We are a start-up selling field work to maize and soybean growers, and we need our first machines on their plots next season. We want a four-wheeled agricultural field robot that sows, weeds and places fertilizer without a driver.

1. Volume: 50 a year.
2. Factory cost: aim for USD 18,000 each, with no more than USD 25,000 of tooling in all.
3. Sowing: four rows, 630 mm apart, 30 to 60 mm deep, furrow closed. Maize every 200 to 250 mm, with a single seed at nine places in ten.
4. Weeding: between the rows, 30 mm deep, in crop up to 250 mm tall.
5. Fertilizer: granules placed beside the row; 55 kg carried.
6. Pull: allow 200 N for each tool in the soil.
7. Pace: 0.6 m/s at work, 0.9 m/s between plots.
8. Power: 48 V battery, to suit our chargers; four hours of sowing on a charge.
9. Turning: within a 3.0 m headland, with 150 mm clear under the tools.
10. Ground: all four wheels stay loaded when one meets a 40 mm hole.
11. Stones: a strike must not bend the machine, and the grower repairs it with hand tools.
12. Transport: our truck bed is 2.5 m wide. The robot may stand on it either way round, but no plan dimension may pass 3.0 m. Height 1.9 m at most, mass 550 kg empty.
13. Stopping: by hand at the machine and by radio, within 0.5 m; no single fault may defeat it.
14. Weather: IP54, with dust, rain and fertilizer about.

The maker is a farm-equipment fabricator with welding, machining and sheet-metal shops, and regular suppliers of castings, forgings, mouldings, printed parts, circuit boards and drives.

---

**What the field asks of the machine**

I take 460 kg empty, the sum of the pieces, and 55 kg of load: 515 × 9.81 = 5,052 N, or 1,263 N a wheel. Four rows at 630 mm want four seed units on the rows and five hoes between and outside them. They never all work together, but I size the drive as if they did: 9 × 200 = 1,800 N, plus 560 N of rolling resistance (0.11 on tilled soil), makes 2,360 N.

**Layout choices**

| Question | Chosen | Rejected, and why |
|---|---|---|
| Driven wheels | four | Two carry 2,526 N and would need a grip of 0.93 to pull 2,360 N |
| Turning | each wheel steers ±90° | Skid steering drives each wheel on a 738 mm lever but drags it sideways on 893 mm, so the tyres spin and tear up the headland |
| Toolbar | between the axles | Behind the wheels, its 440 mm takes the length from 2,242 to 2,682 mm, over the truck bed |
| Toolbar width | rigid | Folding ends need hinges and locks; driving sideways onto the truck does not |
| Lift | crossed arms, one actuator | A parallelogram with the same 530 mm arms moves the bar 337 mm along the row over the full lift; these move it 47 mm |
| Legs | sprung | Rigid legs leave a wheel hanging over a hole |
| Stone protection | shear bolts | Nine spring trips cost more and need room behind each tool |

Sideways driving also moves the robot over to its next four rows.

**Legs that must not wind up**

Each leg is a 50 × 3 mm S355 tube, hinged under the frame 885 mm above the soil. Full pull puts 590 N × 0.885 m = 522 Nm on it. A 600 N/mm elastomer strut on a 111 mm lever gives 600 × 11.5 × 0.111 = 766 Nm between mid-stroke and stop, so on even ground the leg stays off its stops; a bump under full pull can still reach them. The price is a hard ride: 67 N/mm at the wheel and 64 mm of travel. With the strut on its stop under full pull, the tube bends there with about 720 Nm; on 4.9 cm³ that is 147 of 355 MPa; fatigue at the strut lugs' welds is still to be calculated.

**Drives: need against supply**

- **Wheel.** 590 N × 0.228 m = 135 Nm. A 750 W gear motor gives 2.17 × 75 × 0.92 = 150 Nm, and 44 rpm gives 1.05 m/s. Two 6205 bearings 55 mm apart carry the wheel. With a side push of half its load, the outer one sees 5.2 kN, within its static rating of about 7.8 kN.
- **Steering.** Turning a locked wheel on dry ground takes 0.7 × 1,263 × √(0.185²/8 + 0.0725²) = 86 Nm. The 60:1 worm motor and 4:1 gears give 35 Nm rated and 80 peak. That is too little, so the wheel must roll as it steers, which leaves 0.7 × 1,263 × 0.185/√8 = 58 Nm: under the peak but over the rating, so the motor's heating has to be worked out. The worm holds the angle without a brake. Two 30206 taper bearings carry the shaft.
- **Lift.** At the top, the toolbar rises 2.43 mm for each millimetre of stroke. With about 77 kg of lift and tools and 20 kg of soil: 97 × 9.81 × 2.43 = 2.3 kN before friction, against 3 kN. The actuator locks itself, but the grower changes bolts and seed units under the raised bar, so two 12 mm lock pins also hold the arms up. At full lift each is moved from its stowage at the front of a lower track to the holes just in front of the raised roller; both go in before anyone reaches under the bar. If the actuator fails, the bar sinks 7 mm onto them and pushes along the tracks with 97 × 9.81 × 2.26 = 2.2 kN, which bends even a single pin with only 143 MPa.
- **Seed meters.** Each has a stepper rated at 0.9 Nm; what the brush and seed take of it has to be measured.

**Tools that give way**

Each tool hangs on an M8 hinge bolt and an M5 shear bolt of class 4.6. The M5 parts in double shear at 2 × 14.2 × 240 = 6.8 kN. With 79 mm between a hoe's bolts and 361 mm down to its tip at the lowest step, it trips at 1.5 kN. A seed knife, with 50 and 425 mm, trips at 0.8 kN. Work takes 200 N. No stronger bolt may be fitted.

**Seed, granules and changing jobs**

Four 15-litre hoppers hold 60 litres, about 57 kg of fertilizer at 0.95 kg/l. Under each, a motor-driven roller meters past a brush; soybean and fertilizer rollers interchange, and maize gets a meter of its own. Each hopper lifts off with its meter after four thumb screws. Fertilizer has its own pass, 70 mm to the side of the row, which saves a second set of hoppers. For hoeing the seed units drop out, and the crop passes under their sockets, 300 mm up.

**What fifty a year allows**

The tooling limit rules out die castings. Structure is sawn tube and laser-cut plate. Only the hopper and its lid have moulds.

| Pieces | Material | Process and what it asks |
|---|---|---|
| Frame, toolbar, arms | S355, some S235 | sawn tube, welded; square cuts and plain mitres |
| Pivot housings | S355 | turned, welded to gussets, then bored and bolted on, so the whole frame needs no machining |
| Steering boxes, wheel carriers | S355, S235 | laser-cut, bent, welded |
| Steering floor plates | 6061-T6 | laser-cut; both pilots bored in one set-up to hold the gear centres |
| Steering shafts, axles, hubs | 42CrMo4, C45 | turned, keyways cut |
| Gears | C45 | hobbed |
| Hoe wings, knives | 450 HB wear steel | laser-cut, edges ground |
| Body, wheel discs | 5052-H32 | 2 and 3 mm sheet, laser-cut; aluminium for mass |
| Hoppers; lids | HDPE; PP | rotational moulding; injection moulding |
| Meter housings | acetal | milled from the face and the top |
| Metering rollers, hose tails | PA12 | powder printed, no tools |

Motors, brakes, struts, actuator, bearings, tyres, batteries, drivers, cameras, computer and maize meters are bought.

**Power and cables through moving joints**

Two 48 V, 50 Ah packs feed a fuse, an isolator and two contactors in series. Each leg's loom runs through the hollow pivot and leg tube to a board in the steering box. A second loom twists inside the hollow steering shaft on its way to the wheel driver. Clear hoses carry the seed and follow the lift.

**Building and servicing**

Weld and coat the frame, then hang the lift and toolbar. Build each corner on the bench, push its pivot into the frame and pin the strut. Trays, looms and batteries follow, then hood, deck and hoppers. A rear hatch opens the electrical bay.

**Check against the brief**

The model below still lacks the new maize meters, the wider blades, larger batteries, a satellite receiver and drain valves; all five hold up its release. Its data still give 400 kg and four hours.

1. Volume: met by processes that suit 50 a year.
2. Cost and tooling: not costed. Sawn and laser-cut structure, printed rollers, shear bolts and the separate fertilizer pass serve them. The lid's mould is a dear tool for 200 lids a year; a full costing, with quotes for both moulds, must come before release.
3. Depth: range met; the knife reaches 67 mm and the roller presses from 25 mm; how well it closes the furrow is to be tested. Holding the depth on uneven soil isn't shown: the knives are fixed to the toolbar, so the error has to be worked out, and gauge wheels added if it is too great. Spacing: met on average, as ten cells at 16 rpm and 0.6 m/s give 225 mm; the scatter from the hoses is to be tested. Single seeds: missed for maize at an estimated 83 to 87%; soybean 92%; both to be tested. For maize a bought finger-pickup meter must replace the roller; its fit under the hopper, its torque and its price have to be worked out.
4. Weeding: depth and crop height met; at the lowest step, with the lift 7 mm down, the blade's edge runs 44 mm deep at the tip and 31 mm at the heel, and the sockets pass 293 mm up. Width missed: each hoe cuts a strip only 171 mm wide in a 630 mm gap; the rest needs wider blades, with the outer two widened only toward the robot to keep its width. How near the row they may cut depends on guidance, and their pull has to be measured against the 200 N.
5. Fertilizer: met with granules of 0.92 kg/l or more; light urea fills the hoppers at about 45 kg, a miss that needs them about 80 mm taller unless the buyer rules urea out.
6. Pull: met, 135 of 150 Nm; grip on loose soil to be tested.
7. Pace: met, 1.05 m/s.
8. Voltage: met; the buyer must be asked whether the chargers and their plug suit LiFePO4 packs. Four hours: missed by calculation. 1,360 N × 0.6 m/s at 75% efficiency, plus 170 W of electrics, is 1.26 kW; 4.8 kWh then lasts 3.8 h. Two packs of 60 Ah would last about 4.5 h; their fit, mass and price have to be worked out, and the true draw is to be tested.
9. Turning: met; the swept circle is 2.71 m and the lowest tool clears by 208 mm.
10. Ground: to be tested; with equal loads a wheel unloads at 4 × 1,263 / 67 = 75 mm.
11. Stones: to be tested. By calculation the shear bolts part before the rails bend; for the wider blades, the twist from a stone at a wing's end has still to be worked out. The grower must carry bolts.
12. Transport: met. 2,242 mm long (under 2,350 with wheels part turned), 2,691 wide, 1,701 high. Mass 460 kg by estimate, to be weighed.
13. Stopping: to be tested. At 0.4 grip braking takes 0.14 m. Two separate loops each open their own contactor, but one radio receiver works the relays of both; a fault analysis must show that it can't hold both shut.
14. IP54: missed as drawn; a 1 mm wire must not enter, and the floor has six open 6 mm drains. With valves in them, it is to be tested.

One more trade-off: the tyres pass 113 mm from the outer rows, and only 43 mm on one side in the fertilizer pass. Guidance must hold that. In sowing, the row cameras have no rows to follow, so driverless work needs a satellite receiver, whose accuracy has to be proved.

design.py (build123d, millimetres) builds the pieces and their assembly, and ends with product, the parts list, where each made piece names the folder of its shop programs. Its other words: bodies: what moves as one, the first standing still; joins: how the copies of a body hold; joints: a tree, each at 0 in the pose drawn; stops: copies that meet at the end of a range; loops: pins that close a linkage; couples: gears, screws, belts and cables; rolls: how it runs on the floor; springs: their two ends; cables: drawn only; order: each copy with the way it comes from, and how far; show: about six seconds of the product at work; along: threaded on before the wire is fixed; bends: pressed aside as the other moves; digs: goes into the ground; carries: the load of its use; yearly: how many are made in a year; spec: the ratings, loads, sizes and flows of such a product; drives: what moves each axis; tools: tool points with their payload. Part 1 of 5:

FILE: design.py
"""A four-wheeled field robot that sows, hoes and places fertilizer. The front looks along -x."""

from functools import cache
from math import acos, atan2, cos, degrees, hypot, pi, radians, sin, sqrt, tan

from build123d import *


CLEAR = {3: 3.4, 4: 4.5, 5: 5.5, 6: 6.6, 8: 9, 10: 11}  # clearance holes by thread
KEY_W, KEY_H, KEY_SUNK, KEY_RISE = 8, 7, 4, 3.3  # DIN 6885 key for shafts of 25 and 30
TIGHT_BORE, TIGHT_SHAFT, SLIP = 0.02, 0.012, 0.02  # bearing seats M7 and m5; what slides on
CENTRE_HOLE = 2.5  # depth of a 90 degree centre for the tailstock

# Hood and deck
HOOD_L, HOOD_W, HOOD_R, SKIN = 1700, 1280, 20, 2
SKIRT_Z, TOP_Z = 923, 1240
WALL_H = TOP_Z - SKIN - SKIRT_Z
SEAM_Y, SEAM_LAP = 486, 20
DECK_X, DECK_L, DECK_W, DECK_Z = -95, 814, 940, 1272
DECK_TAB, DECK_FOOT, FOAM_W = 36, 55, 20
SKIRT_SEAL_Z, SKIRT_SQUEEZE = 935, 3
WELL_L, WELL_W, WELL_R, KERB = 700, 820, 20, (3, 20)  # opening under the deck, and the flat bar round it
STIFFENER, STIFFENER_XS = (25, 25, 3), (-560, 560)
BRACKET_XS, BRACKET_Y, BRACKET_T = (-680, 0, 680), 572, 3
HATCH_W, HATCH_H, HATCH_LAP, HATCH_Z = 680, 240, 24, 1090
HATCH_SCREWS = [(k * (HATCH_W - HATCH_LAP) / 4, side * (HATCH_H - HATCH_LAP) / 2) for k in range(-2, 3) for side in (-1, 1)]
HATCH_FOAM, HATCH_SEAT, HATCH_SPACER_D = 3, 2, 10  # foam, free and squeezed
PANEL_HOLE, STOP_Z, SOCKET_Z, PANEL_Y, SIDE_STOP_X = 22.3, 1170, 1060, 420, 760  # IEC 60947 holes of 22; both stops are pressed from behind the toolbar
CAMERA_W, CAMERA_H, CAMERA_D, CAMERA_Z, CAMERA_SCREW_Y = 280, 52, 20, 1120, 90
LENSES = ((119, 10), (69, 24), (9, 14), (-41, 24), (-70, 10), (-116, 24))
RANGER_Z = 991
HEAD_X, HEAD_Y, HEAD_TILT, HEAD_W, HEAD_H, HEAD_T, STALK_H = -768, 380, 25, 100, 84, 18, 32
STALK_PIN_X, JAM_NUT_H, AIM_ROOM = 22, 5, 3
ANTENNA_AT = (400, 560)  # behind the hoppers
BEACON_AT, BEACON_D, BEACON_Z, BEACON_TIER = (-642, -530), 40, 119, 35

# Frame
FRAME_L, FRAME_W, FRAME_Z = 1680, 1264, 910
RAIL, BEAM, TUBE = (40, 60, 2), (60, 60, 2), (30, 30, 2)  # box sections: width, height, wall
CHANNEL, TRACK_STOCK, TRACK_GAP = (50, 25, 5), (50, 25, 6), 40.3  # the tracks are DIN 1026 channel, milled parallel inside
RAIL_Z, FLOOR_Z = FRAME_Z + RAIL[1] / 2, FRAME_Z + RAIL[1]
FLOOR_T, FLOOR_INSET = 1.5, 10
FLOOR_TOP = FLOOR_Z + FLOOR_T
BEAM_Y = 178
DRAINS, DRAIN_D = [(x, y) for x in (-760, -300, 760) for y in (-565, 565)], 6
GANTRY_DX, GANTRY_L, DECK_SCREW_Y = 135, 780, 368
GLAND_X, GLAND_Y = 505, 330
ACTUATOR_SLOT, APRON_LAP = (-50, 85, 30), 15
GUSSET_SPAN, GUSSET_TOP, GUSSET_T, GUSSET_GAP, PIVOT_BOLT_YS = (440, 586), 956, 4, 40.3, (456, 570)  # each pivot housing is bolted to its cross rail

# Legs
STEER_X, LEG_Y = 893, 665
PIVOT_X, PIVOT_Z, LEG_ANGLE, SWING = 560, 885, 41, 5.5
LEG_D, LEG_WALL, LEG_TAIL = 50, 3, 35
PIVOT_D, PIVOT_BORE, PIVOT_BUSH_D, PIVOT_HOUSING_L, PIVOT_COLLAR = 35, 20, 39, 130, 31
LOOM_OFFSET = -4  # the loom lies off the pivot's axis
LUG_T, LUG_W, LUG_RISE, LUG_GAP, EYE_D, EYE_W = 5, 36, 15, 20, 10, 19.7
EYE_GRIP, EYE_THREAD, EYE_THREAD_L, EYE_HOLE = LUG_GAP + 2 * LUG_T, 8, 13, EYE_D + 0.1  # ISO 7379 shoulder screw
STRUT_TOP_X, STRUT_ALONG, STRUT_D, STRUT_NECK = 685, 197, 26, 27
OUTRIGGER, STRUT_LUG = (70, 90, 12), (44, 16)  # the lug's width, and its reach past the eye

# Steering box: origin under its floor on the steering axis, +x away from the body
BOX_Z, BOX_IN, BOX_OUT, BOX_W, BOX_H = 572, -128, 140, 200, 140
BOX_KNEE, BOX_SLOPE, BOX_T, CHEEK_T = 80, 35, 4, 3
INNER_W = BOX_W - 2 * CHEEK_T
BOX_FLOOR_T, BOX_FLANGE_T, BOX_ENTRY, DOUBLER_SPAN, DOUBLER_T = 12, 8, 28, (-36, 54), 6
GASKET_T, GASKET_SEAT, BOX_GASKET_T, BOX_GASKET_SEAT, SHIM_D = 1, 0.8, 3, 2, 14  # rubber and foam, free and squeezed
BOX_SCREW_X, BOX_SCREW_Y = 66, 88
BOX_SCREWS = [(x, side * BOX_SCREW_Y) for x in (BOX_IN + 16, -BOX_SCREW_X, BOX_SCREW_X, BOX_OUT - 16) for side in (-1, 1)]
STEER_SHAFT_D, STEER_BORE, SPANNER_HOLE, SPANNER_ZS = 36, 16, (6, 4), (-55, -25)
TAPER = (30, 62, 17.25)  # bearing 30206
TAPER_LOW_Z, TAPER_HIGH_Z = -4, 48
SLEEVE_D, SLEEVE_TOP, SLEEVE_FLANGE_D, SLEEVE_FLANGE_T, SLEEVE_PCD = 84, 72, 122, 12, 102
MODULE, GEAR_TEETH, PINION_TEETH, GEAR_Z, GEAR_T, BACKLASH = 2, 68, 17, 74, 16, 0.1
GEAR_TOP = GEAR_Z + GEAR_T
PINION_ANGLE, PINION_BORE, PINION_KEY, PINION_KEY_RISE, WORM_PCD = -30, 14, 5, 2.3, 56
WORM_PILOT, PILOT_H, PILOT_PLAY = 30, 4, 0.03  # spigots that centre the motors
STEER_RANGE, STEER_STOP, STOP_R, STOP_PIN, STOP_GROOVE = 90, 95, 36.5, 6, 8
STEER_KEY_L, STEER_KEY_Z = 20, 77
READER_ANGLE, READER_SCREWS = 62, ((72, -10), (72, 10))
LEG_BOARD, LEG_BOARD_X, BOARD_T, STANDOFF_L, STANDOFF_STUD = (50, 150), -86, 1.6, 12, 6
LEG_BOARD_HOLES = [(x, y) for x in (-20, 20) for y in (-70, 70)]
LEG_PLUGS = {"supply": (0, 0), "wheel": (0, 17), "steering": (0, 65), "encoder": (19, -24)}
WHEEL_LOOM_D, LOOM_ARCH_Z, LOOM_LOW_Z, SHAFT_BUNG_Z = 9, 123, 60, -52
CLIP_AT, CLIP_Z, CLIP_REACH, CLIP_TAB = (-40, 77), (LOOM_ARCH_Z + LOOM_LOW_Z) / 2, 15, 2  # the loom's clip, and from it to its screw
STAY_W, STAY_T, STAY_SCREW_YS = 14, 3, (55, 65)

# Wheel carrier: origin on the steering axis at the axle's height, +y toward the wheel
TYRE_D, TYRE_IN, TYRE_OUT, CARCASS_D, LUGS_ROUND = 456, -20, 165, 416, 18
AXLE_Z = TYRE_D / 2
RIM_D, RIM_T, WEB_Y, WEB_T, DISC_T, DISC_POST_R = 305, 3, 50, 6, 3, 135
DISC_D, DISC_RECESS, SIDEWALL_RIB = 329, 8, (198, 3, 2)  # the rib's place, radius and height
TYRE_STRETCH, BEAD_SQUEEZE, RIM_KEY, RIM_KEYS, RIM_KEY_SPAN = 3, 0.5, (10, 6), 6, (-5, 140)
WHEEL_PCD, WHEEL_PILOT = 100, 60  # four M10 on a 100 circle
CARRIER_TOP, CARRIER_NOSE_Z, CARRIER_BOTTOM, CARRIER_NOSE_Y = 276, 240, -94, 135
COLUMN_IN, COLUMN_OUT, BULGE_IN, BULGE_LOW, BULGE_HIGH = -130, -40, -200, -56, 82
TOP_PLATE_T, WALL_T, BAR, BAR_SCREW_X = 8, 6, 12, 70
WALL_IN, PLATE_UNDER = COLUMN_OUT - WALL_T, CARRIER_TOP - TOP_PLATE_T
FOOT_D, FOOT_T, FOOT_PCD, LOOM_Z, LOOM_HOLE, NOSE_BAR_Y = 78, 12, 58, 250, 16, 60
AXLE_D, COLLAR_D, AXLE_THREAD, BALL = 25, 32, 20, (25, 52, 15)  # bearing 6205
BALL_OUT_Y, HUB_Y, HUB_END, AXLE_END = 9, 36, 76, -91
HOUSING_D, HOUSING_FLANGE_D, HOUSING_PCD = 66, 116, 96
AXLE_NUT_H, AXLE_WASHER = 20, (21, 44, 8)  # DIN 7349 washer
AXLE_KEYS = ((-70, 36), (54, 32))  # middle and length
CLIP_GROOVE_D, CLIP_GROOVE_W, CLIP_T = 23.9, 1.3, 1.2  # DIN 471 circlip for 25
WHEEL_RATIO, REDUCER_D, REDUCER_END, OUTPUT_D, OUTPUT_END = 75, 120, -120, 44, -94  # gear motor on the axle, in the bulge
MOTOR_D, MOTOR_END, MOTOR_SHAFT, MOTOR_SOCKET_Y, MOTOR_SOCKET_ANGLE, ROTOR_D, ROTOR_Y = 104, -166, 12, -143, 41, 56, (-156, -124)
BRAKE_D, BRAKE_L, BRAKE_PCD, BRAKE_PILOT, BRAKE_HUB_D, BRAKE_HUB_L = 84, 26, 72, 40, 24, 20
DRIVER, DRIVER_AT, DRIVER_SCREW_Z, DRIVER_SOCKET_H = (76, 116, 34), (52, 168), 38, 15  # on the wall, which takes its heat
DRIVER_SOCKETS, DRIVER_LOOM_Z = {"fan": -24, "brake": 0, "motor": 24}, 27  # three along its lower end, one in its flank
FAN, FAN_T, FAN_AT, FAN_PITCH, FAN_SLOTS, FAN_SLOT_W, FAN_SLOT_PITCH = 80, 25, (-50, 112), 71.5, (48, 68, 76, 68, 48), 9, 15
VENT, VENT_PITCH, VENTS_A_SIDE, RELEASE_W = (36, 6), 10, 7, 24

# Scissor lift
ARM, ARM_TIE, FOOT = (35, 35, 3), (30, 30, 2.5), (35, 50, 2.5)
ARM_LOW, ARM_HIGH, ARM_END, ARM_LAP, ARM_BAR_D = 228, 302, 15, 100, 27
ARM_L = ARM_LOW + ARM_HIGH
OUTER_Y, INNER_Y, CROSS_X, CROSSBAR_AT, ARM_TIE_AT = 202, 164, -145, 205, 42
LIFT_PIN_D, LIFT_BUSH_D, BOSS_D, RUNNING, TIE_ROD_L = 16, 18, 24, 0.06, 520
LIFT_ROLLER_D, LIFT_ROLLER_BORE, LIFT_ROLLER_W, ROLLER_PIN_GRIP, FOOT_SPAN = 40, 17, 21, 35, (-100, 80)  # track roller NATR 17
LOW_TRACK = (-342, 225)  # runs on behind the toolbar, so that the rollers have the full lift
HIGH_TRACK = (-140, 300)
LOCK_PIN, LOCK_HOLE, LOCK_XS, LOCK_RISE = (12, 60, 22, 16), 12.5, (-285, 138), 14  # the lock pins' stowage, and their place in front of the raised rollers
ACTUATOR_X, ACTUATOR_Z, LIFT_UP, LIFT_DOWN = 120, 1075, 137, 33

# Toolbar and tools
BAR_X, BAR_TOP, BAR_SPAN, BAR_RAILS, ROW_PITCH = -122, 380, 2620, (-205, -56, 56, 205), 630
BAR_UNDER = BAR_TOP - TUBE[1]
SHANK, SHANK_LEAN, SHANK_L, SHANK_HOLE = (30, 40, 2.5), 8, 256, 192
BRACE, BRACE_ANGLE = (30, 20, 2), 45
# Every tool hangs on an M8 hinge bolt and an M5 shear bolt of class 4.6, which parts at 6.8 kN in double shear and lets it swing back over a stone:
# a hoe at 1.5 kN, a knife at 0.8 kN. The rails then bear 220 and 170 MPa of their 355
HINGE_HOLE, SHEAR_HOLE, CLEVIS_T, CLEVIS_PLAY, HINGE_BLOCK = 8.4, 5.3, 3, 0.4, 20
SHANK_TOP, SHANK_HINGE, BRACE_END, BRACE_SHEAR = 14, 26, 30, 42  # along shank and brace from the rails
BLADE_POST, BLADE_POST_SPAN, HOLE_PITCH, HOLE_COUNT = (30, 25), (80, 232), 24, 6  # drawn at its highest, for sowing; five steps lower the blades hoe 37 deep, and 68 with the lift down
CRUSH_SLEEVE = (16, 2.5)
TIP_X, TIP_Z, BROW_X, BLADE_TOP, HEEL_X, HEEL_Z = -300, 82, -252, 212, -10, 95
BLADE_T, FLARE, TIP_W, KEEL_T, BEVEL, LAND, SPREADER_AT = 4, 15, 16, 6, 30, 0.5, (-70, 196)
POST, SOCKET, POST_LOW, POST_TOP, SOCKET_LOW, SOCKET_L, POST_GAP = (35, 35, 4), (44, 44, 4), 235, 541, 300, 43, 2.5
SEED_TUBE_D, SEED_TUBE_WALL, SEED_TUBE_TOP, TAB, TAB_T, SEED_DOWN, SEED_UP = 22, 1.5, 505, 12, 8, 178, 10
# With the post on its stop and the lift down the knife runs 67 deep; post, seed tube and the boot's top are then 23 or more above the soil,
# and the press roller has 28 left for clods
KNIFE_TIP_Z, KNIFE_TOP_Z, PAD, PAD_T, SHOE_PIN, SPRING_PIN_GRIP, STOP_THREAD = 143, 284, 32, 10, (6, 45), 0.06, 5
HOLDER_T, KNIFE_SCREWS = 6, [(-30, 247), (-30, 271)]
BOOT_X, BOOT_L, BOOT_Z, BOOT_T, BOOT_FLARE = -42, 92, (KNIFE_TIP_Z + 2, POST_LOW - 2), 3, 6
SHOE_T, SHOE_GAP, PRESS_AT, PRESS_D, PRESS_W = 3, 37.2, (137, 198), 60, 34
PRESS_PIVOT_Z, PRESS_STOP_R, PRESS_LIFT, ROLLER_SLEEVE, SHOE_BUSH_D, PRESS_BALL = 247, 26, 28, (12, 8.2), 14, (12, 28, 8)  # bearing 6001
SPRING_X, SPRING_Z, SEAT_T, SEAT_L, PEG = 68, (222, 306), 4, 28, (12, 14)
SPRING_D, SPRING_WIRE, SPRING_COILS, SPRING_FREE = 22, 2.5, 13, 102  # 4.1 N/mm: the roller presses with 37 to 105 N

# Hoppers and meters
HOPPER_X, HOPPER_L, HOPPER_W, HOPPER_PITCH, HOPPER_H = -104, 272, 168, 172, 396
HOPPER_FOOT, HOPPER_KNEE, HOPPER_WALL, HOPPER_R, HOPPER_LEDGE = 92, 92, 4, 6, 16
MOUTH_R, OUTLET_R, OUTLET = 12, 8, (34, 96)
HOPPER_BOLTS, METER_BOLT_Y = [(x, y) for x in (-33, 33) for y in (-58, 58)], 57
FOOT_HOLES = [*HOPPER_BOLTS, (0, -METER_BOLT_Y), (0, METER_BOLT_Y)]
BASE_Z, BASE_SCREWS = DECK_Z + GASKET_SEAT, [(x, y) for x in (-125, 125) for y in (-55, 55)]
BAY, BAY_R = (212, 156), 4  # the deck's opening for a meter
LID_T, GRIP_D, GRIP_H = 3, 70, 26
LIP_H, LIP_T, BARB_W, LATCH_SLIT, DRAFT = 14, 2.2, 16, (50, 2.7), 1

# Seed meter: origin on the roller's axis, +x toward the spout, +y up
METER_TOP, METER_LOW, METER_SPAN, METER_BACK, METER_FACE, METER_FLOOR = 93, -58, (-66, 76), -26, 18, -18
CELL_D, CELL_W, CELLS, ROLLER_WALL, EJECTOR_T, EJECTOR_GROOVE = 100, 34, 10, 3, 2, (2.6, 9)  # the groove's width and depth
MAIZE_CELL, SOY_CELL = (14, 11, 5.5, 12, 1.5), (8, 8, 6, 8, 1)  # along the rim, across, deep; length and depth of the lead-in
FLUTES, FLUTE_D, FLUTE_W = 16, 12, 28  # 22 cm3 of fertilizer a turn
DRUM_D, METER_SCREWS, BRUSH_AT, EJECTOR_AT = CELL_D + 2, [(-57, 50), (62, 55), (-52, -40), (71, -45)], (18, 61), (30, -50)
DIVIDER_X, DIVIDER_Y, DROP, DROP_ROOF, DROP_R, EJECTOR_X = 24, (58, 70), (20, 66), [(66, 25), (45, 52)], 8, 38
FUNNEL_FOAM, FUNNEL_SEAT, FUNNEL_BACK, FUNNEL_WINDOW = 6, 4, 38, (30, 38)  # foam, free and squeezed; it reaches back under the ejector
FUNNEL_X, FUNNEL_TOP, FUNNEL_MOUTH, FUNNEL_WALL, FUNNEL_FLANGE, FUNNEL_SCREW, FUNNEL_PLATE_T = 52, METER_LOW - FUNNEL_SEAT, (34, 42), 2, (52, 76, 3), 32, 3
SPOUT_ANGLE, SPOUT_AT, SPOUT_BORE, SPOUT_L, HOSE_D = 40, (66, -88), 19, 30, 25  # the angle is from upright
NEMA, NEMA_PILOT, STEPPER_SHAFT, STEPPER_FLAT, METER_PLATE_T = 47.14, 38.1, (8, 24), 3.5, 6  # NEMA 23 face
METER_SEAL, SQUARE, SQUARE_PLAY, SQUARE_END, SET_SCREW_Z, ROLLER_BOSS = (14, 22, 4), 15, 0.5, -10, 8, 30  # DIN 3760 lip seal; the hub that drives the rollers

# Supply and controls
BATTERY, BATTERY_X, STRAP_Y, STRAP_W, STRAP_T, STRAP_FOOT, STRAP_TOE = (200, 480, 215), 390, 110, 30, 2, 118, 130
BATTERY_PLAY, STRAP_PAD, STRAP_PAD_SEAT = 0.5, (180, 4), 3.2
STRAP_X, STRAP_H = BATTERY[0] / 2 + BATTERY_PLAY, BATTERY[2] + STRAP_PAD_SEAT
CHOCK_L, TERMINAL_X, TERMINAL_Z, TERMINAL_L = 120, 40, 150, 12
TRAY, TRAY_X, TRAY_Y, MOUNT_H = (250, 500, 6), 690, 290, 15
TRAY_MOUNTS = [(x, y) for x in (-90, 90) for y in (-232, 232)]
CONTROL_BOARD, CONTROL_BOARD_Y = (120, 100), 20
CONTROL_BOARD_HOLES = [(x, y) for x in (-55, 55) for y in (-45, 45)]
CONTROL_PLUGS = {"supply": (-38, 41), "bus": (-20, 41), "contactor": (-5, 41), "second contactor": (6, 41), "radio": (30, 41),
                 "computer": (-38, -41), "ranger": (-20, -41), "beacon": (-4, -41), "side stop": (12.5, -41), "rear stop": (34, -41)}
CONTACTOR = (66, 66, 70), {"in": (18, 8), "out": (-18, 8), "coil": (0, -20)}
POWER_UNITS = {  # place on the tray; length, width and height of the case; its sockets
    "Main fuse": ((-45, -190), (90, 30, 35), {"front": (-35, 0), "rear": (-18, 0), "charge": (0, 0), "out": (32, 0)}),
    "Control converter": ((-58, -120), (74, 74, 32), {"in": (26, -20), "return": (26, 20), "out": (-26, -20)}),
    "Contactor": ((72, -185), *CONTACTOR),
    "Second contactor": ((58, -100), *CONTACTOR),
    "Fuse block": ((0, -25), (180, 56, 35), {"in": (75, 12), "tools": (50, 12), "bus": (50, -12), "charge": (28, 12), "control": (20, -12), "front": (-78, -12), "rear": (-62, -12),
                                             "front left": (-45, -12), "front right": (-29, 12), "rear left": (-13, -12), "rear right": (3, 12), "meter bus": (-50, 12), "lift bus": (75, -12)}),
    "Tool converter": ((0, 50), (160, 74, 35), {"in": (69, 0), "meters": (-69, 20), "lift": (69, 25)}),
    "Meter driver": ((0, 128), (160, 60, 35), {"in": (-69, -15), "bus": (-48, -15)} | {k: (-45 + 25 * k, 10) for k in range(4)}),
    "Lift driver": ((0, 192), (100, 50, 30), {"in": (38, 0), "bus": (15, 0), "out": (-38, 0)})}
CONTROL_UNITS = {
    "Computer": ((0, -135), (170, 130, 60), {"in": (-74, 50), "tilt": (-74, 25), "right": (-74, 0), "left": (-74, -25), "camera": (-74, -50)}),
    "Inertial sensor": ((-58, 150), (46, 40, 20), {"out": (0, 0)}),
    "Radio": ((55, 150), (70, 60, 30), {"out": (0, 0), "antenna": (22, 16)})}
SOCKET_D, SOCKET_H, ISOLATOR = 14, 8, (56, 45)
EAR, EAR_T = 8, 3


def sind(a):
    return sin(radians(a))


def cosd(a):
    return cos(radians(a))


def tand(a):
    return tan(radians(a))


def polar(r, a, centre=(0, 0)):
    return centre[0] + r * cosd(a), centre[1] + r * sind(a)


def ring(pcd, count=4, first=45, centre=(0, 0)):
    return [polar(pcd / 2, first + k * 360 / count, centre) for k in range(count)]


# Places that follow from the sizes
BROW = BOX_IN + (BOX_H - BOX_KNEE) / tand(BOX_SLOPE)
LEG_L = ((PIVOT_Z - BOX_Z - BOX_KNEE) * cosd(BOX_SLOPE) + (STEER_X + BOX_IN - PIVOT_X) * sind(BOX_SLOPE)) / sind(LEG_ANGLE + BOX_SLOPE)
LEG_END = polar(LEG_L, -LEG_ANGLE, (PIVOT_X - STEER_X, PIVOT_Z - BOX_Z))
LUG_SEAT = sqrt((LEG_D / 2) ** 2 - (LUG_GAP / 2) ** 2)
STRUT_TOP = (STRUT_TOP_X, FRAME_Z - OUTRIGGER[2] - LUG_RISE)
STRUT_LOW = polar(LUG_SEAT + LUG_RISE, 90 - LEG_ANGLE, polar(STRUT_ALONG, -LEG_ANGLE, (PIVOT_X, PIVOT_Z)))
STRUT_L = hypot(STRUT_LOW[0] - STRUT_TOP[0], STRUT_LOW[1] - STRUT_TOP[1])
STRUT_ANGLE = degrees(atan2(STRUT_LOW[1] - STRUT_TOP[1], STRUT_LOW[0] - STRUT_TOP[0]))
PINION_AT = polar(MODULE * (GEAR_TEETH + PINION_TEETH) / 2, PINION_ANGLE)
WORM_SCREWS = ring(WORM_PCD, 4, PINION_ANGLE + 45, PINION_AT)
SHAFT_FOOT_Z = AXLE_Z + PLATE_UNDER - BOX_Z
HIGH_Z, LOW_Z = FRAME_Z - CHANNEL[0] / 2, BAR_TOP + CHANNEL[0] / 2
ARM_LEAN = degrees(acos((HIGH_Z - LOW_Z) / ARM_L))
CROSS_Z = LOW_Z + ARM_LOW * cosd(ARM_LEAN)
HANGER_X, FOOT_X = CROSS_X - ARM_HIGH * sind(ARM_LEAN), CROSS_X - ARM_LOW * sind(ARM_LEAN)
ROD_EYE = polar(ARM_TIE[1] / 2 + LUG_RISE, ARM_LEAN, polar(CROSSBAR_AT, ARM_LEAN - 90, (HANGER_X, HIGH_Z)))
ACTUATOR_L = hypot(ROD_EYE[0] - ACTUATOR_X, ROD_EYE[1] - ACTUATOR_Z)
ACTUATOR_ANGLE = degrees(atan2(ROD_EYE[1] - ACTUATOR_Z, ROD_EYE[0] - ACTUATOR_X))
APRON_X = ACTUATOR_X - (ACTUATOR_Z - FLOOR_Z) / tand(ACTUATOR_ANGLE)
TIE_X = ACTUATOR_X + LUG_RISE + RAIL[1] / 2
ARM_BAR_Y = INNER_Y + (ARM[0] - ARM_BAR_D) / 2 - ARM[2]
TRACK_BACK, HIGH_TRACK_BACK = OUTER_Y + ARM[0] / 2 + 28, ARM_BAR_Y + ARM_BAR_D / 2 + 28
TRACK_TIE_X = LOW_TRACK[1] - 18
SHANK_X, BRACE_X = BAR_X + BAR_RAILS[1], BAR_X + BAR_RAILS[2]
BRACE_L = ((BRACE_X - SHANK_X) * cosd(SHANK_LEAN) - SHANK[1] / 2) / cosd(BRACE_ANGLE - SHANK_LEAN)
HOE_HINGE, HOE_SHEAR = polar(SHANK_HINGE, SHANK_LEAN - 90, (SHANK_X, BAR_UNDER)), polar(-BRACE_SHEAR, BRACE_ANGLE, (BRACE_X, BAR_UNDER))
POST_BEHIND = TUBE[0] / 2 + POST_GAP + POST[0] / 2
POST_X = BAR_X + BAR_RAILS[3] + POST_BEHIND
SEED_HINGE, SEED_SHEAR = (-POST_BEHIND, BAR_TOP + HINGE_BLOCK / 2), (-POST_BEHIND, BAR_UNDER - HINGE_BLOCK / 2)
SEED_TUBE_X = POST[0] / 2 + TAB_T + SEED_TUBE_D / 2
STOP_SCREW_Z = SOCKET_LOW + SOCKET_L + SEED_DOWN + 2 * STOP_THREAD
HOUSING_Y = LEG_Y - PIVOT_COLLAR - 2 - PIVOT_HOUSING_L
BLADE_YS = [k * ROW_PITCH for k in range(-2, 3)]
SEED_YS = [(k - 1.5) * ROW_PITCH for k in range(4)]
HOPPER_YS = [(k - 1.5) * HOPPER_PITCH for k in range(4)]
METER_Z = BASE_Z - METER_TOP
FUNNEL_PLATE_Z = METER_Z + FUNNEL_TOP - FUNNEL_FLANGE[2]
SPOUT_END = polar(SPOUT_L, SPOUT_ANGLE - 90, SPOUT_AT)
HOSE_YS = [y + (1 if y > 0 else -1) * (SPOUT_END[0] + (METER_Z + SPOUT_END[1] - FLOOR_Z) * tand(SPOUT_ANGLE)) for y in HOPPER_YS]
STRAP_SCREWS = [(a * BATTERY_X + b * STRAP_FOOT, y) for a in (-1, 1) for y in (-STRAP_Y, STRAP_Y) for b in (-1, 1)]
MOUNT_SPOTS = [(TRAY_X + x, side * TRAY_Y + y) for side in (1, -1) for x, y in TRAY_MOUNTS]
BRACKET_SPOTS = [(x, side * BRACKET_Y) for side in (-1, 1) for x in BRACKET_XS]
DECK_SCREWS = [(HOPPER_X + a * GANTRY_DX, b * DECK_SCREW_Y) for a in (-1, 1) for b in (-1, 1)]
CORNERS = {"front left": (-1, -1), "front right": (-1, 1), "rear left": (1, -1), "rear right": (1, 1)}
TRAY_Z = FLOOR_TOP + MOUNT_H

ADD, CUT, COMMON = Mode.ADD, Mode.SUBTRACT, Mode.INTERSECT
STANDING = (Align.CENTER, Align.CENTER, Align.MIN)


# Sketches and features that many pieces use

def outline(points, plane=Plane.XY, corner=0):
    turning = sum(a[0] * b[1] - a[1] * b[0] for a, b in zip(points, [*points[1:], points[0]]))
    with BuildSketch(plane) as sketch:
        Polygon(*(points if turning > 0 else points[::-1]), align=None)
        if corner:
            fillet(sketch.vertices(), corner)
    return sketch.sketch


def panel(x0, x1, y0, y1, corner=0, plane=Plane.XY):
    return outline([(x0, y0), (x1, y0), (x1, y1), (x0, y1)], plane, corner)


def centred(length, width, corner=0, plane=Plane.XY):
    return panel(-length / 2, length / 2, -width / 2, width / 2, corner, plane)


def folded(path, thickness, radius, plane):
    """Section of a bent sheet whose thickness lies left of the path."""
    path = [Vector(p) for p in path]
    ways = [(b - a).normalized() for a, b in zip(path, path[1:])]
    lefts = [Vector(-w.Y, w.X) for w in ways]
    back = [p + (a + b) * (thickness / (1 + a.dot(b))) for p, a, b in zip(path, [lefts[0], *lefts], [*lefts, lefts[-1]])]
    with BuildSketch(plane) as sketch:
        Polygon(*path, *back[::-1], align=None)
        for k in range(1, len(path) - 1):
            outer, inner = (path[k], back[k]) if ways[k - 1].cross(ways[k]).Z > 0 else (back[k], path[k])
            fillet(sketch.vertices().sort_by_distance(inner)[0], radius)
            fillet(sketch.vertices().sort_by_distance(outer)[0], radius + thickness)
    return sketch.sketch


def box_section(size):
    width, height, wall = size
    with BuildSketch(Plane.YZ) as sketch:
        RectangleRounded(width, height, 2 * wall)
        RectangleRounded(width - 2 * wall, height - 2 * wall, wall, mode=CUT)
    return sketch.sketch


def round_section(diameter, wall=0):
    with BuildSketch(Plane.YZ) as sketch:
        Circle(diameter / 2)
        if wall:
            Circle(diameter / 2 - wall, mode=CUT)
    return sketch.sketch


def channel_section(size):
    width, height, wall = size
    half = [(width / 2, 0), (width / 2, height), (width / 2 - wall, height), (width / 2 - wall, wall)]
    return outline(half + [(-y, z) for y, z in half[::-1]], Plane.YZ)


def saw(section, x0, x1, mitres=(0, 0), bevels=(0, 0)):
    """A length of stock along x. A mitre leans its cut toward y, a bevel toward z."""
    extrude(Pos(x0 - 50, 0, 0) * section, x1 - x0 + 100, dir=(1, 0, 0))
    for x, mitre, bevel, keep in zip((x0, x1), mitres, bevels, (Keep.TOP, Keep.BOTTOM)):
        split(bisect_by=Plane((x, 0, 0), z_dir=(1, -tand(mitre), -tand(bevel))), keep=keep)


def drill(spots, diameter, plane=Plane.XY, depth=None):
    with Locations(plane), Locations(*spots):
        Hole(diameter / 2, depth)


def blind(spots, diameter, depth, plane):
    """Holes down from a plane that end in the drill's point."""
    rod(diameter, -depth, 0, spots, plane, CUT)
    with Locations(plane.offset(-depth)), Locations(*spots):
        Cone(0, diameter / 2, diameter / 2 / tand(59), align=(Align.CENTER, Align.CENTER, Align.MAX), mode=CUT)


def rod(diameter, z0, z1, spots=((0, 0),), plane=Plane.XY, mode=ADD):
    with Locations(plane.offset(z0)), Locations(*spots):
        Cylinder(diameter / 2, z1 - z0, align=STANDING, mode=mode)


def block(xs, ys, zs, corner=0, mode=ADD):
    extrude(panel(*xs, *ys, corner, Plane.XY.offset(zs[0])), zs[1] - zs[0], mode=mode)


def about(size):
    return -size / 2, size / 2


def stepped(start, outside, inside=(), edge=0.5):
    """Half section (r, z) of a turned piece from steps of (diameter, z at its end); outer corners are chamfered, and a change of fit is led in."""
    def side(steps):
        starts = [start] + [z + (abs(d - following) < 0.1) for (d, z), (following, end) in zip(steps, steps[1:])]
        return [(d / 2, z) for (d, z1), z0 in zip(steps, starts) for z in (z0, z1)]
    corners = [Vector(p) for p in side(outside) + side(inside or [(0, outside[-1][1])])[::-1]]
    section = []
    for a, p, b in zip(corners[-1:] + corners, corners, corners[1:] + corners[:1]):
        size = min(edge, 0.4 * (p - a).length, 0.4 * (b - p).length)
        if p.X and (p - a).normalized().cross((b - p).normalized()).Z > 0.5 and size > 0.1:
            section += [p + (a - p).normalized() * size, p + (b - p).normalized() * size]
        else:
            section.append(p)
    return [(round(p.X, 3), round(p.Y, 3)) for p in section]


def turn(section, mode=ADD):
    revolve(outline(section, Plane.XZ), Axis.Z, mode=mode)


def centre_hole(z):
    turn([(0, z), (CENTRE_HOLE, z), (0, z + CENTRE_HOLE)], CUT)


def key_seat(diameter, middle, length):
    with BuildSketch(Plane.YZ.offset(diameter / 2 - KEY_SUNK)) as seat:
        with Locations((0, middle)):
            SlotOverall(length, KEY_W, rotation=90)
    extrude(seat.sketch, 2 * KEY_SUNK, mode=CUT)


def keyway(bore, zs, width=KEY_W, rise=KEY_RISE):
    block((0, bore / 2 + rise), about(width), zs, mode=CUT)


def hexagon(across, z0, z1, mode=ADD):
    extrude(outline(ring(across / cosd(30), 6, 0), Plane.XY.offset(z0)), z1 - z0, mode=mode)


def gear_outline(teeth, plane):
    """Involute teeth of 20 degrees, one of them on +x."""
    pitch = MODULE * teeth / 2
    base, root, tip = pitch * cosd(20), pitch - 1.25 * MODULE, pitch + MODULE

    def half_tooth(r):
        pressure = acos(min(base / r, 1))
        return degrees((pi * MODULE / 2 - BACKLASH) / (2 * pitch) + tand(20) - radians(20) - tan(pressure) + pressure)
    radii = [root + (tip - root) * k / 5 for k in range(6)]
    rising, falling = ([polar(r, side * half_tooth(r)) for r in radii] for side in (-1, 1))
    step = 360 / teeth
    with BuildLine() as tooth:
        Spline(rising)
        ThreePointArc(rising[-1], polar(tip, 0), falling[-1])
        Spline(falling[::-1])
        ThreePointArc(falling[0], polar(root, step / 2), polar(root, step - half_tooth(root)))
    with BuildSketch(plane) as sketch:
        add(Face(Wire([edge.rotate(Axis.Z, k * step) for k in range(teeth) for edge in tooth.edges()])))
    return sketch.sketch


# Frame

def make_side_rail():
    with BuildPart() as rail:
        saw(box_section(RAIL), *about(FRAME_L - RAIL[0]), mitres=(-45, 45))
    return rail.part


def make_end_rail():
    with BuildPart() as rail:
        saw(box_section(RAIL), *about(FRAME_W - RAIL[0]), mitres=(-45, 45))
    return rail.part


def make_cross_rail():
    with BuildPart() as rail:
        saw(box_section(RAIL), *about(FRAME_W - 2 * RAIL[0]))
        drill([(side * y, 0) for side in (-1, 1) for y in PIVOT_BOLT_YS], CRUSH_SLEEVE[0] + 0.25, Plane.XZ)
    return rail.part


def make_lift_beam():
    with BuildPart() as beam:
        saw(box_section(BEAM), *about(2 * PIVOT_X - RAIL[0]))
    return beam.part


def make_beam_tie():
    with BuildPart() as tie:
        saw(box_section(BEAM), *about(2 * BEAM_Y - BEAM[0]))
    return tie.part


def make_floor():
    with BuildPart() as floor:
        extrude(centred(FRAME_L - 2 * FLOOR_INSET, FRAME_W - 2 * FLOOR_INSET, 5), FLOOR_T)
        block(ACTUATOR_SLOT[:2], about(2 * ACTUATOR_SLOT[2]), (0, FLOOR_T), 15, CUT)
        block([TIE_X + x for x in about(RAIL[1] + 0.4)], about(RAIL[0] + 0.4), (0, FLOOR_T), 4, CUT)  # the actuator post stands through it
        drill([(HOPPER_X, y) for y in HOSE_YS], 2 * HOSE_D)
        drill([(a * GLAND_X, b * GLAND_Y) for a, b in CORNERS.values()], 16.2)
        drill(STRAP_SCREWS, CLINCH[6][0])
        drill(MOUNT_SPOTS + BRACKET_SPOTS, CLEAR[6])
        drill(DRAINS, DRAIN_D)
    return floor.part


def make_apron():  # one of two rubber lips that close the floor round the actuator
    with BuildPart() as apron:
        x0, x1, half = ACTUATOR_SLOT
        with BuildSketch():
            add(panel(x0 - APRON_LAP, x1 + APRON_LAP, 0, half + APRON_LAP))
            with Locations((APRON_X, 0)):
                SlotOverall(54, 40.4, mode=CUT)
        extrude(amount=GASKET_T / 2, both=True)
    return apron.part


def make_gusset():  # two are welded to a pivot housing and straddle the cross rail; the step clears the pivot's nut
    with BuildPart() as gusset:
        (inner, outer), seat, step = GUSSET_SPAN, PIVOT_Z + sqrt((FRAME_Z - PIVOT_Z) ** 2 - (GUSSET_GAP / 2) ** 2), FRAME_Z + 2
        extrude(outline([(inner, step), (HOUSING_Y, step), (HOUSING_Y, seat), (outer, seat), (outer, GUSSET_TOP), (inner, GUSSET_TOP)], corner=3), GUSSET_T / 2, both=True)
        drill([(y, RAIL_Z) for y in PIVOT_BOLT_YS], CLEAR[10])
    return gusset.part


def make_gantry_post():
    with BuildPart() as post:
        saw(box_section(TUBE), 0, DECK_Z - SKIN - CHANNEL[2] - FLOOR_TOP)
    return post.part


def make_gantry_rail():
    with BuildPart() as rail:
        saw(channel_section(CHANNEL), *about(GANTRY_L))
        drill([(-DECK_SCREW_Y, 0), (DECK_SCREW_Y, 0)], 5)
        drill([(y + v, u - GANTRY_DX) for y in HOPPER_YS for u, v in BASE_SCREWS if u > 0], 5)
    return rail.part


def make_funnel_plate():  # spans two gantry posts and carries two funnels
    with BuildPart() as plate:
        middles = [y + FUNNEL_X for y in HOPPER_YS if y > 0]
        block(about(2 * GANTRY_DX - TUBE[0]), [BEAM_Y + y for y in about(TUBE[0] - 4 * TUBE[2])], (0, FUNNEL_PLATE_T))
        block(about(FUNNEL_FLANGE[1] + 4), (middles[0] - FUNNEL_BACK - 2, middles[1] + 30), (0, FUNNEL_PLATE_T), 5)
        for y in middles:
            block(about(FUNNEL_MOUTH[1] + 8), [y + v for v in about(FUNNEL_MOUTH[0] + 8)], (0, FUNNEL_PLATE_T), 4, CUT)
            drill([(x, y) for x in about(2 * FUNNEL_SCREW)], 4)
    return plate.part


def make_actuator_post():
    with BuildPart() as post:
        saw(box_section(RAIL), 0, ACTUATOR_Z + LUG_W / 2 + 8 - FLOOR_Z)
    return post.part


def make_outrigger():
    with BuildPart() as plate:
        extrude(centred(*OUTRIGGER[:2], 5), OUTRIGGER[2])
    return plate.part


def make_lug():
    with BuildPart() as lug:
        extrude(outline([(-LUG_W / 2, -LUG_RISE), (LUG_W / 2, -LUG_RISE), (11, 11), (-11, 11)], Plane.XZ), LUG_T / 2, both=True)
        fillet(lug.edges().filter_by(Axis.Y).group_by(Axis.Z)[-1], 8)
        drill([(0, 0)], EYE_HOLE, Plane.XZ)
    return lug.part


def make_strut_lug():
    with BuildPart() as lug:
        extrude(panel(*about(STRUT_LUG[0]), -LUG_RISE, STRUT_LUG[1], plane=Plane.XZ), LUG_T / 2, both=True)
        fillet(lug.edges().filter_by(Axis.Y).group_by(Axis.Z)[-1], 3)
        drill([(0, 0)], EYE_HOLE, Plane.XZ)
    return lug.part


PIVOT_HOUSING = stepped(0, [(2 * (FRAME_Z - PIVOT_Z), PIVOT_HOUSING_L)], [(PIVOT_BUSH_D, PIVOT_HOUSING_L)], 1)


def make_pivot_housing():  # bored with its gussets on, and then bolted to the frame
    with BuildPart() as housing:
        turn(PIVOT_HOUSING)
    return housing.part


# Leg and steering box

def make_leg_tube():
    with BuildPart() as tube:
        saw(round_section(LEG_D, LEG_WALL), -LEG_TAIL, LEG_L, bevels=(0, 90 - LEG_ANGLE - BOX_SLOPE))
        drill([(0, 0)], PIVOT_D, Plane.XZ)
    return tube.part


PIVOT_END = PIVOT_COLLAR + PIVOT_HOUSING_L + 4.2
PIVOT_SHAFT = stepped(-LEG_D / 2, [(PIVOT_D - 0.2, LEG_D / 2), (46, PIVOT_COLLAR), (PIVOT_D - 0.06, PIVOT_END), (30, PIVOT_END + 16)], [(0, -PIVOT_BORE / 2), (PIVOT_BORE, PIVOT_END + 16)], 1)


def make_pivot_shaft():  # hollow, with a window along the leg for the loom
    with BuildPart() as shaft:
        turn(PIVOT_SHAFT)
        drill([(0, 0)], PIVOT_BORE, Plane.YZ)
    return shaft.part


BOX_PATH = [(BOX_OUT, 0), (BOX_OUT, BOX_H), (BROW, BOX_H), (BOX_IN, BOX_KNEE), (BOX_IN, 0)]
SLOPE = Plane((LEG_END[0], 0, LEG_END[1]), x_dir=(cosd(BOX_SLOPE), 0, sind(BOX_SLOPE)), z_dir=(-sind(BOX_SLOPE), 0, cosd(BOX_SLOPE)))


def make_box_shell():
    with BuildPart() as shell:
        extrude(folded(BOX_PATH, BOX_T, BOX_T, Plane.XZ), INNER_W / 2, both=True)
        drill([(0, 0)], BOX_ENTRY, SLOPE, 2 * BOX_T)
    return shell.part


def make_box_doubler():  # backs the slope under the leg; welded round its edge and in its hole
    with BuildPart() as doubler:
        extrude(panel(*DOUBLER_SPAN, *about(INNER_W)), DOUBLER_T)
        drill([(0, 0)], LEG_D - 10)
    return doubler.part


def make_box_cheek():
    with BuildPart() as cheek:
        extrude(outline(BOX_PATH, Plane.XZ), CHEEK_T / 2, both=True)
        fillet(cheek.edges().filter_by(Axis.Y).filter_by(lambda e: e.center().Z > 0), 2 * BOX_T)
    return cheek.part


def box_opening(thickness):
    """The frame on which the steering unit's floor is sealed."""
    block((BOX_IN + BOX_T + 0.15, BOX_OUT - BOX_T - 0.15), about(INNER_W - 0.3), (0, thickness), 2)
    block((BOX_IN + BOX_T + 9, BOX_OUT - BOX_T - 9), about(INNER_W - 34), (0, thickness), 12, CUT)
    block(about(2 * BOX_SCREW_X - 24), about(2 * BOX_SCREW_Y), (0, thickness), 4, CUT)  # lets the loom's stay pass


def make_box_flange():
    with BuildPart() as flange:
        box_opening(BOX_FLANGE_T)
        drill(BOX_SCREWS, 8)
    return flange.part


def make_box_gasket():  # closed-cell foam, too soft to bend the floor
    with BuildPart() as gasket:
        box_opening(BOX_GASKET_T)
        drill(BOX_SCREWS, SHIM_D + 0.2)
    return gasket.part


READER_SPOTS = [polar(hypot(x, y), READER_ANGLE + degrees(atan2(y, x))) for x, y in READER_SCREWS]
LEG_BOARD_SPOTS = [(LEG_BOARD_X + x, y) for x, y in LEG_BOARD_HOLES]
STAY_X, STAY_Y = CLIP_AT[0] + CLIP_REACH, CLIP_AT[1] + CLIP_TAB / 2
STAY_SPOTS = [(STAY_X, y) for y in STAY_SCREW_YS]


def make_box_floor():  # its two bores set the gears' centre distance, which the wheel's full pull changes by 0.11 of the 0.27 that the backlash allows
    with BuildPart() as floor:
        block((BOX_IN + BOX_T + 0.5, BOX_OUT - BOX_T - 0.5), about(INNER_W - 1), (0, BOX_FLOOR_T), 3)
        drill([(0, 0)], SLEEVE_D + PILOT_PLAY)
        drill([PINION_AT], WORM_PILOT + PILOT_PLAY)
        drill(BOX_SCREWS + ring(SLEEVE_PCD, 4, 0), CLEAR[8])
        drill(WORM_SCREWS, CLEAR[6])
        drill(READER_SPOTS + STAY_SPOTS, 4)
        drill(LEG_BOARD_SPOTS, 3)
    return floor.part


def make_loom_stay():  # carries the clip that holds the wheel loom off the gear and takes its twist off the plug
    with BuildPart() as stay:
        back, clip = STAY_Y + STAY_T, CLIP_Z - BOX_FLOOR_T
        extrude(folded([(STAY_SCREW_YS[0] - STAY_W / 2, 0), (back, 0), (back, clip + STAY_W / 2)], STAY_T, STAY_T, Plane.YZ), STAY_W / 2, both=True)
        drill([(0, y) for y in STAY_SCREW_YS], CLEAR[4])
        drill([(0, clip)], 4, Plane.XZ.offset(-STAY_Y))
    return stay.part


SLEEVE = stepped(-SLEEVE_FLANGE_T, [(SLEEVE_FLANGE_D, 0), (SLEEVE_D, SLEEVE_TOP)],
                 [(TAPER[1] - TIGHT_BORE, TAPER_LOW_Z + TAPER[2]), (54, TAPER_HIGH_Z), (TAPER[1] - TIGHT_BORE, SLEEVE_TOP)], 1)
STOP_PIN_DEPTH = 13


def make_sleeve():
    with BuildPart() as sleeve:
        turn(SLEEVE)
        rod(8, -SLEEVE_FLANGE_T, 0, ring(SLEEVE_PCD, 4, 0), mode=CUT)
        rod(STOP_PIN, SLEEVE_TOP - STOP_PIN_DEPTH, SLEEVE_TOP, [(-STOP_R, 0)], mode=CUT)
    return sleeve.part


SHAFT_TOP, SHAFT_LOW = GEAR_TOP + 10, SHAFT_FOOT_Z - FOOT_T
STEER_SHAFT = stepped(SHAFT_LOW, [(FOOT_D, SHAFT_FOOT_Z), (STEER_SHAFT_D, TAPER_LOW_Z), (TAPER[0] + TIGHT_SHAFT, TAPER_LOW_Z + TAPER[2]), (TAPER[0] - SLIP, SHAFT_TOP)],
                      [(STEER_BORE, SHAFT_TOP)], 1)
STEER_SHAFT[-2:] = [(STEER_BORE / 2, SHAFT_LOW + 14), (22, SHAFT_LOW)]  # bell mouth for the loom


def make_steering_shaft():
    with BuildPart() as shaft:
        turn(STEER_SHAFT)
        drill(ring(FOOT_PCD), CLEAR[8])
        key_seat(TAPER[0], STEER_KEY_Z, STEER_KEY_L)
        for side in (-1, 1):  # for a pin spanner, while the nut is set
            blind([(0, z) for z in SPANNER_ZS], *SPANNER_HOLE, Plane((0, side * STEER_SHAFT_D / 2, 0), (-side, 0, 0), (0, side, 0)))
    return shaft.part

GEAR_HUB_D, GEAR_HUB_Z, GEAR_EDGE = 42, TAPER_HIGH_Z + TAPER[2], 0.3
GEAR_BLANK = stepped(GEAR_HUB_Z, [(GEAR_HUB_D, GEAR_Z), (MODULE * (GEAR_TEETH + 2), GEAR_TOP)], [(TAPER[0], GEAR_TOP)], GEAR_EDGE)
GROOVE_HALF, GROOVE_DEPTH = STEER_STOP - degrees((STOP_GROOVE - STOP_PIN) / 2 / STOP_R), 6


def make_steering_gear():
    with BuildPart() as gear:
        extrude(gear_outline(GEAR_TEETH, Plane.XY.offset(GEAR_Z)), GEAR_T)
        rod(GEAR_HUB_D, GEAR_HUB_Z, GEAR_Z)
        drill([(0, 0)], TAPER[0])
        chamfer(gear.edges().filter_by(GeomType.CIRCLE).filter_by(lambda e: e.is_closed and e.center().Z != GEAR_Z), GEAR_EDGE)
        keyway(TAPER[0], (GEAR_HUB_Z, GEAR_TOP))
        with BuildSketch(Plane.XY.offset(GEAR_Z)):  # the stop pin runs in this groove
            with BuildLine() as track:
                CenterArc((0, 0), STOP_R, 180 - GROOVE_HALF, 2 * GROOVE_HALF)
            SlotArc(track.edge(), STOP_GROOVE)
        extrude(amount=GROOVE_DEPTH, mode=CUT)
    return gear.part


PINION_BLANK = stepped(0, [(MODULE * (PINION_TEETH + 2), GEAR_T)], [(PINION_BORE, GEAR_T)])


def make_pinion():
    with BuildPart() as pinion:
        extrude(gear_outline(PINION_TEETH, Plane.XY), GEAR_T)
        turn(PINION_BLANK, COMMON)
        keyway(PINION_BORE, (0, GEAR_T), PINION_KEY, PINION_KEY_RISE)
    return pinion.part


# Wheel carrier

def make_carrier_top():
    with BuildPart() as top:
        block(about(INNER_W), (COLUMN_IN, CARRIER_NOSE_Y), (0, TOP_PLATE_T))
        drill([(0, 0)], STEER_SHAFT_D + 0.3)
        drill(ring(FOOT_PCD), 8)
    return top.part


FAN_SCREWS = ring(FAN_PITCH * sqrt(2), centre=FAN_AT)
DRIVER_SCREWS = [(DRIVER_AT[0], DRIVER_AT[1] + z) for z in about(2 * DRIVER_SCREW_Z)]


def make_carrier_wall():
    with BuildPart() as wall:
        extrude(panel(*about(INNER_W), CARRIER_BOTTOM, PLATE_UNDER), WALL_T)
        drill([(0, 0)], HOUSING_D + 0.3)
        drill(ring(HOUSING_PCD), CLEAR[8])
        drill(DRIVER_SCREWS, CLEAR[6])
        drill(FAN_SCREWS, 4)
        drill([(0, LOOM_Z)], LOOM_HOLE)
        with BuildSketch():  # the fan blows out into the wheel's dish
            for k, length in enumerate(FAN_SLOTS, -(len(FAN_SLOTS) // 2)):
                with Locations((FAN_AT[0] + k * FAN_SLOT_PITCH, FAN_AT[1])):
                    SlotOverall(length, FAN_SLOT_W, rotation=90)
        extrude(amount=WALL_T, mode=CUT)
    return wall.part


def make_carrier_cheek():
    with BuildPart() as cheek:
        extrude(outline([(COLUMN_IN, CARRIER_TOP), (CARRIER_NOSE_Y, CARRIER_TOP), (CARRIER_NOSE_Y, CARRIER_NOSE_Z), (COLUMN_OUT, CARRIER_NOSE_Z),
                         (COLUMN_OUT, CARRIER_BOTTOM), (COLUMN_IN, CARRIER_BOTTOM), (COLUMN_IN, BULGE_LOW), (BULGE_IN, BULGE_LOW),
                         (BULGE_IN, BULGE_HIGH), (COLUMN_IN, BULGE_HIGH)], Plane.YZ, 2), CHEEK_T / 2, both=True)
    return cheek.part


def make_carrier_nose():
    with BuildPart() as nose:
        path = [(COLUMN_OUT + 0.3, CARRIER_NOSE_Z), (CARRIER_NOSE_Y, CARRIER_NOSE_Z), (CARRIER_NOSE_Y, PLATE_UNDER - 0.3)]
        extrude(folded(path, SKIN, SKIN, Plane.YZ), INNER_W / 2 - 0.3, both=True)
        drill([(x, NOSE_BAR_Y) for x in (-BAR_SCREW_X, BAR_SCREW_X)], CLEAR[5], Plane.XY.offset(CARRIER_NOSE_Z))
    return nose.part


def make_cover_bar():
    with BuildPart() as bar:
        saw(centred(BAR, BAR, plane=Plane.YZ), *about(INNER_W))
        drill([(-BAR_SCREW_X, 0), (BAR_SCREW_X, 0)], 5)
    return bar.part


TOP_BAR, LOW_BAR = (COLUMN_IN + SKIN + BAR / 2, PLATE_UNDER - BAR / 2), (WALL_IN - BAR / 2, CARRIER_BOTTOM + SKIN + BAR / 2)
NOSE_BAR = (NOSE_BAR_Y, CARRIER_NOSE_Z + SKIN + BAR / 2)


def make_carrier_cover():
    with BuildPart() as cover:
        path = [(COLUMN_IN, PLATE_UNDER - 0.3), (COLUMN_IN, BULGE_HIGH), (BULGE_IN, BULGE_HIGH), (BULGE_IN, BULGE_LOW),
                (COLUMN_IN, BULGE_LOW), (COLUMN_IN, CARRIER_BOTTOM), (WALL_IN - 0.3, CARRIER_BOTTOM)]
        extrude(folded(path, SKIN, SKIN, Plane.YZ), INNER_W / 2 - 0.3, both=True)
        drill([(x, TOP_BAR[1]) for x in (-BAR_SCREW_X, BAR_SCREW_X)], CLEAR[5], Plane.XZ)
        drill([(x, LOW_BAR[0]) for x in (-BAR_SCREW_X, BAR_SCREW_X)], CLEAR[5])
        with BuildSketch(Plane.XY.offset(BULGE_LOW)):  # air inlets, and between them a finger hole for the brake's release lever
            with Locations((0, (BULGE_IN + COLUMN_IN) / 2)):
                RectangleRounded(RELEASE_W, VENT[0], 5)
                with GridLocations(RELEASE_W + (VENTS_A_SIDE + 1) * VENT_PITCH, 0, 2, 1), GridLocations(VENT_PITCH, 0, VENTS_A_SIDE, 1):
                    SlotOverall(*VENT, rotation=90)
        extrude(amount=SKIN, mode=CUT)
    return cover.part


HOUSING_END = BALL_OUT_Y + BALL[2] + 9
AXLE_HOUSING = stepped(WALL_IN - PILOT_H, [(HOUSING_D, COLUMN_OUT), (HOUSING_FLANGE_D, COLUMN_OUT + 10), (HOUSING_D, HOUSING_END)],
                       [(BALL[1] - TIGHT_BORE, WALL_IN + BALL[2]), (46, BALL_OUT_Y), (BALL[1] - TIGHT_BORE, HOUSING_END)], 1)


def make_axle_housing():  # its spigot stands through the wall and centres the gear motor
    with BuildPart() as housing:
        turn(AXLE_HOUSING)
        drill(ring(HOUSING_PCD), CLEAR[8])
    return housing.part


AXLE = stepped(AXLE_END, [(AXLE_D - SLIP, WALL_IN), (AXLE_D + TIGHT_SHAFT, BALL_OUT_Y + BALL[2]),
                          (COLLAR_D, HUB_Y), (AXLE_D - SLIP, HUB_END - 4), (AXLE_THREAD, HUB_END + AXLE_WASHER[2] + AXLE_NUT_H + 3)], edge=1)


def make_axle():
    with BuildPart() as axle:
        turn(AXLE)
        centre_hole(AXLE_END)
        revolve(panel(CLIP_GROOVE_D / 2, AXLE_D, WALL_IN - CLIP_GROOVE_W, WALL_IN, plane=Plane.XZ), Axis.Z, mode=CUT)
        for middle, length in AXLE_KEYS:
            key_seat(AXLE_D, middle, length)
    return axle.part


AXLE_SPACER = stepped(WALL_IN + BALL[2], [(COLLAR_D, BALL_OUT_Y)], [(AXLE_D + 0.5, BALL_OUT_Y)])


def make_axle_spacer():
    with BuildPart() as spacer:
        turn(AXLE_SPACER)
    return spacer.part


HUB = stepped(HUB_Y, [(46, WEB_Y - 10), (122, WEB_Y), (WHEEL_PILOT, WEB_Y + 8), (46, HUB_END)], [(AXLE_D, HUB_END)], 1)


def make_hub():
    with BuildPart() as hub:
        turn(HUB)
        keyway(AXLE_D, (HUB_Y, HUB_END))
        drill(ring(WHEEL_PCD), 10)
    return hub.part


# Wheel

RIM_END, RIM_GAP = TYRE_OUT - DISC_RECESS - DISC_T, 0.2
RIM_KEY_ANGLES = [(k + 0.5) * 360 / RIM_KEYS for k in range(RIM_KEYS)]
DISC_POSTS = [polar(DISC_POST_R, 90 * side + off) for side in (-1, 1) for off in (-35, 35)]  # their screws lie beside the carrier


def make_rim():
    with BuildPart() as rim:
        revolve(panel(RIM_D / 2 - RIM_T, RIM_D / 2, TYRE_IN, RIM_END, plane=Plane.XZ), Axis.Z, 360 - RIM_GAP)
    return rim.part
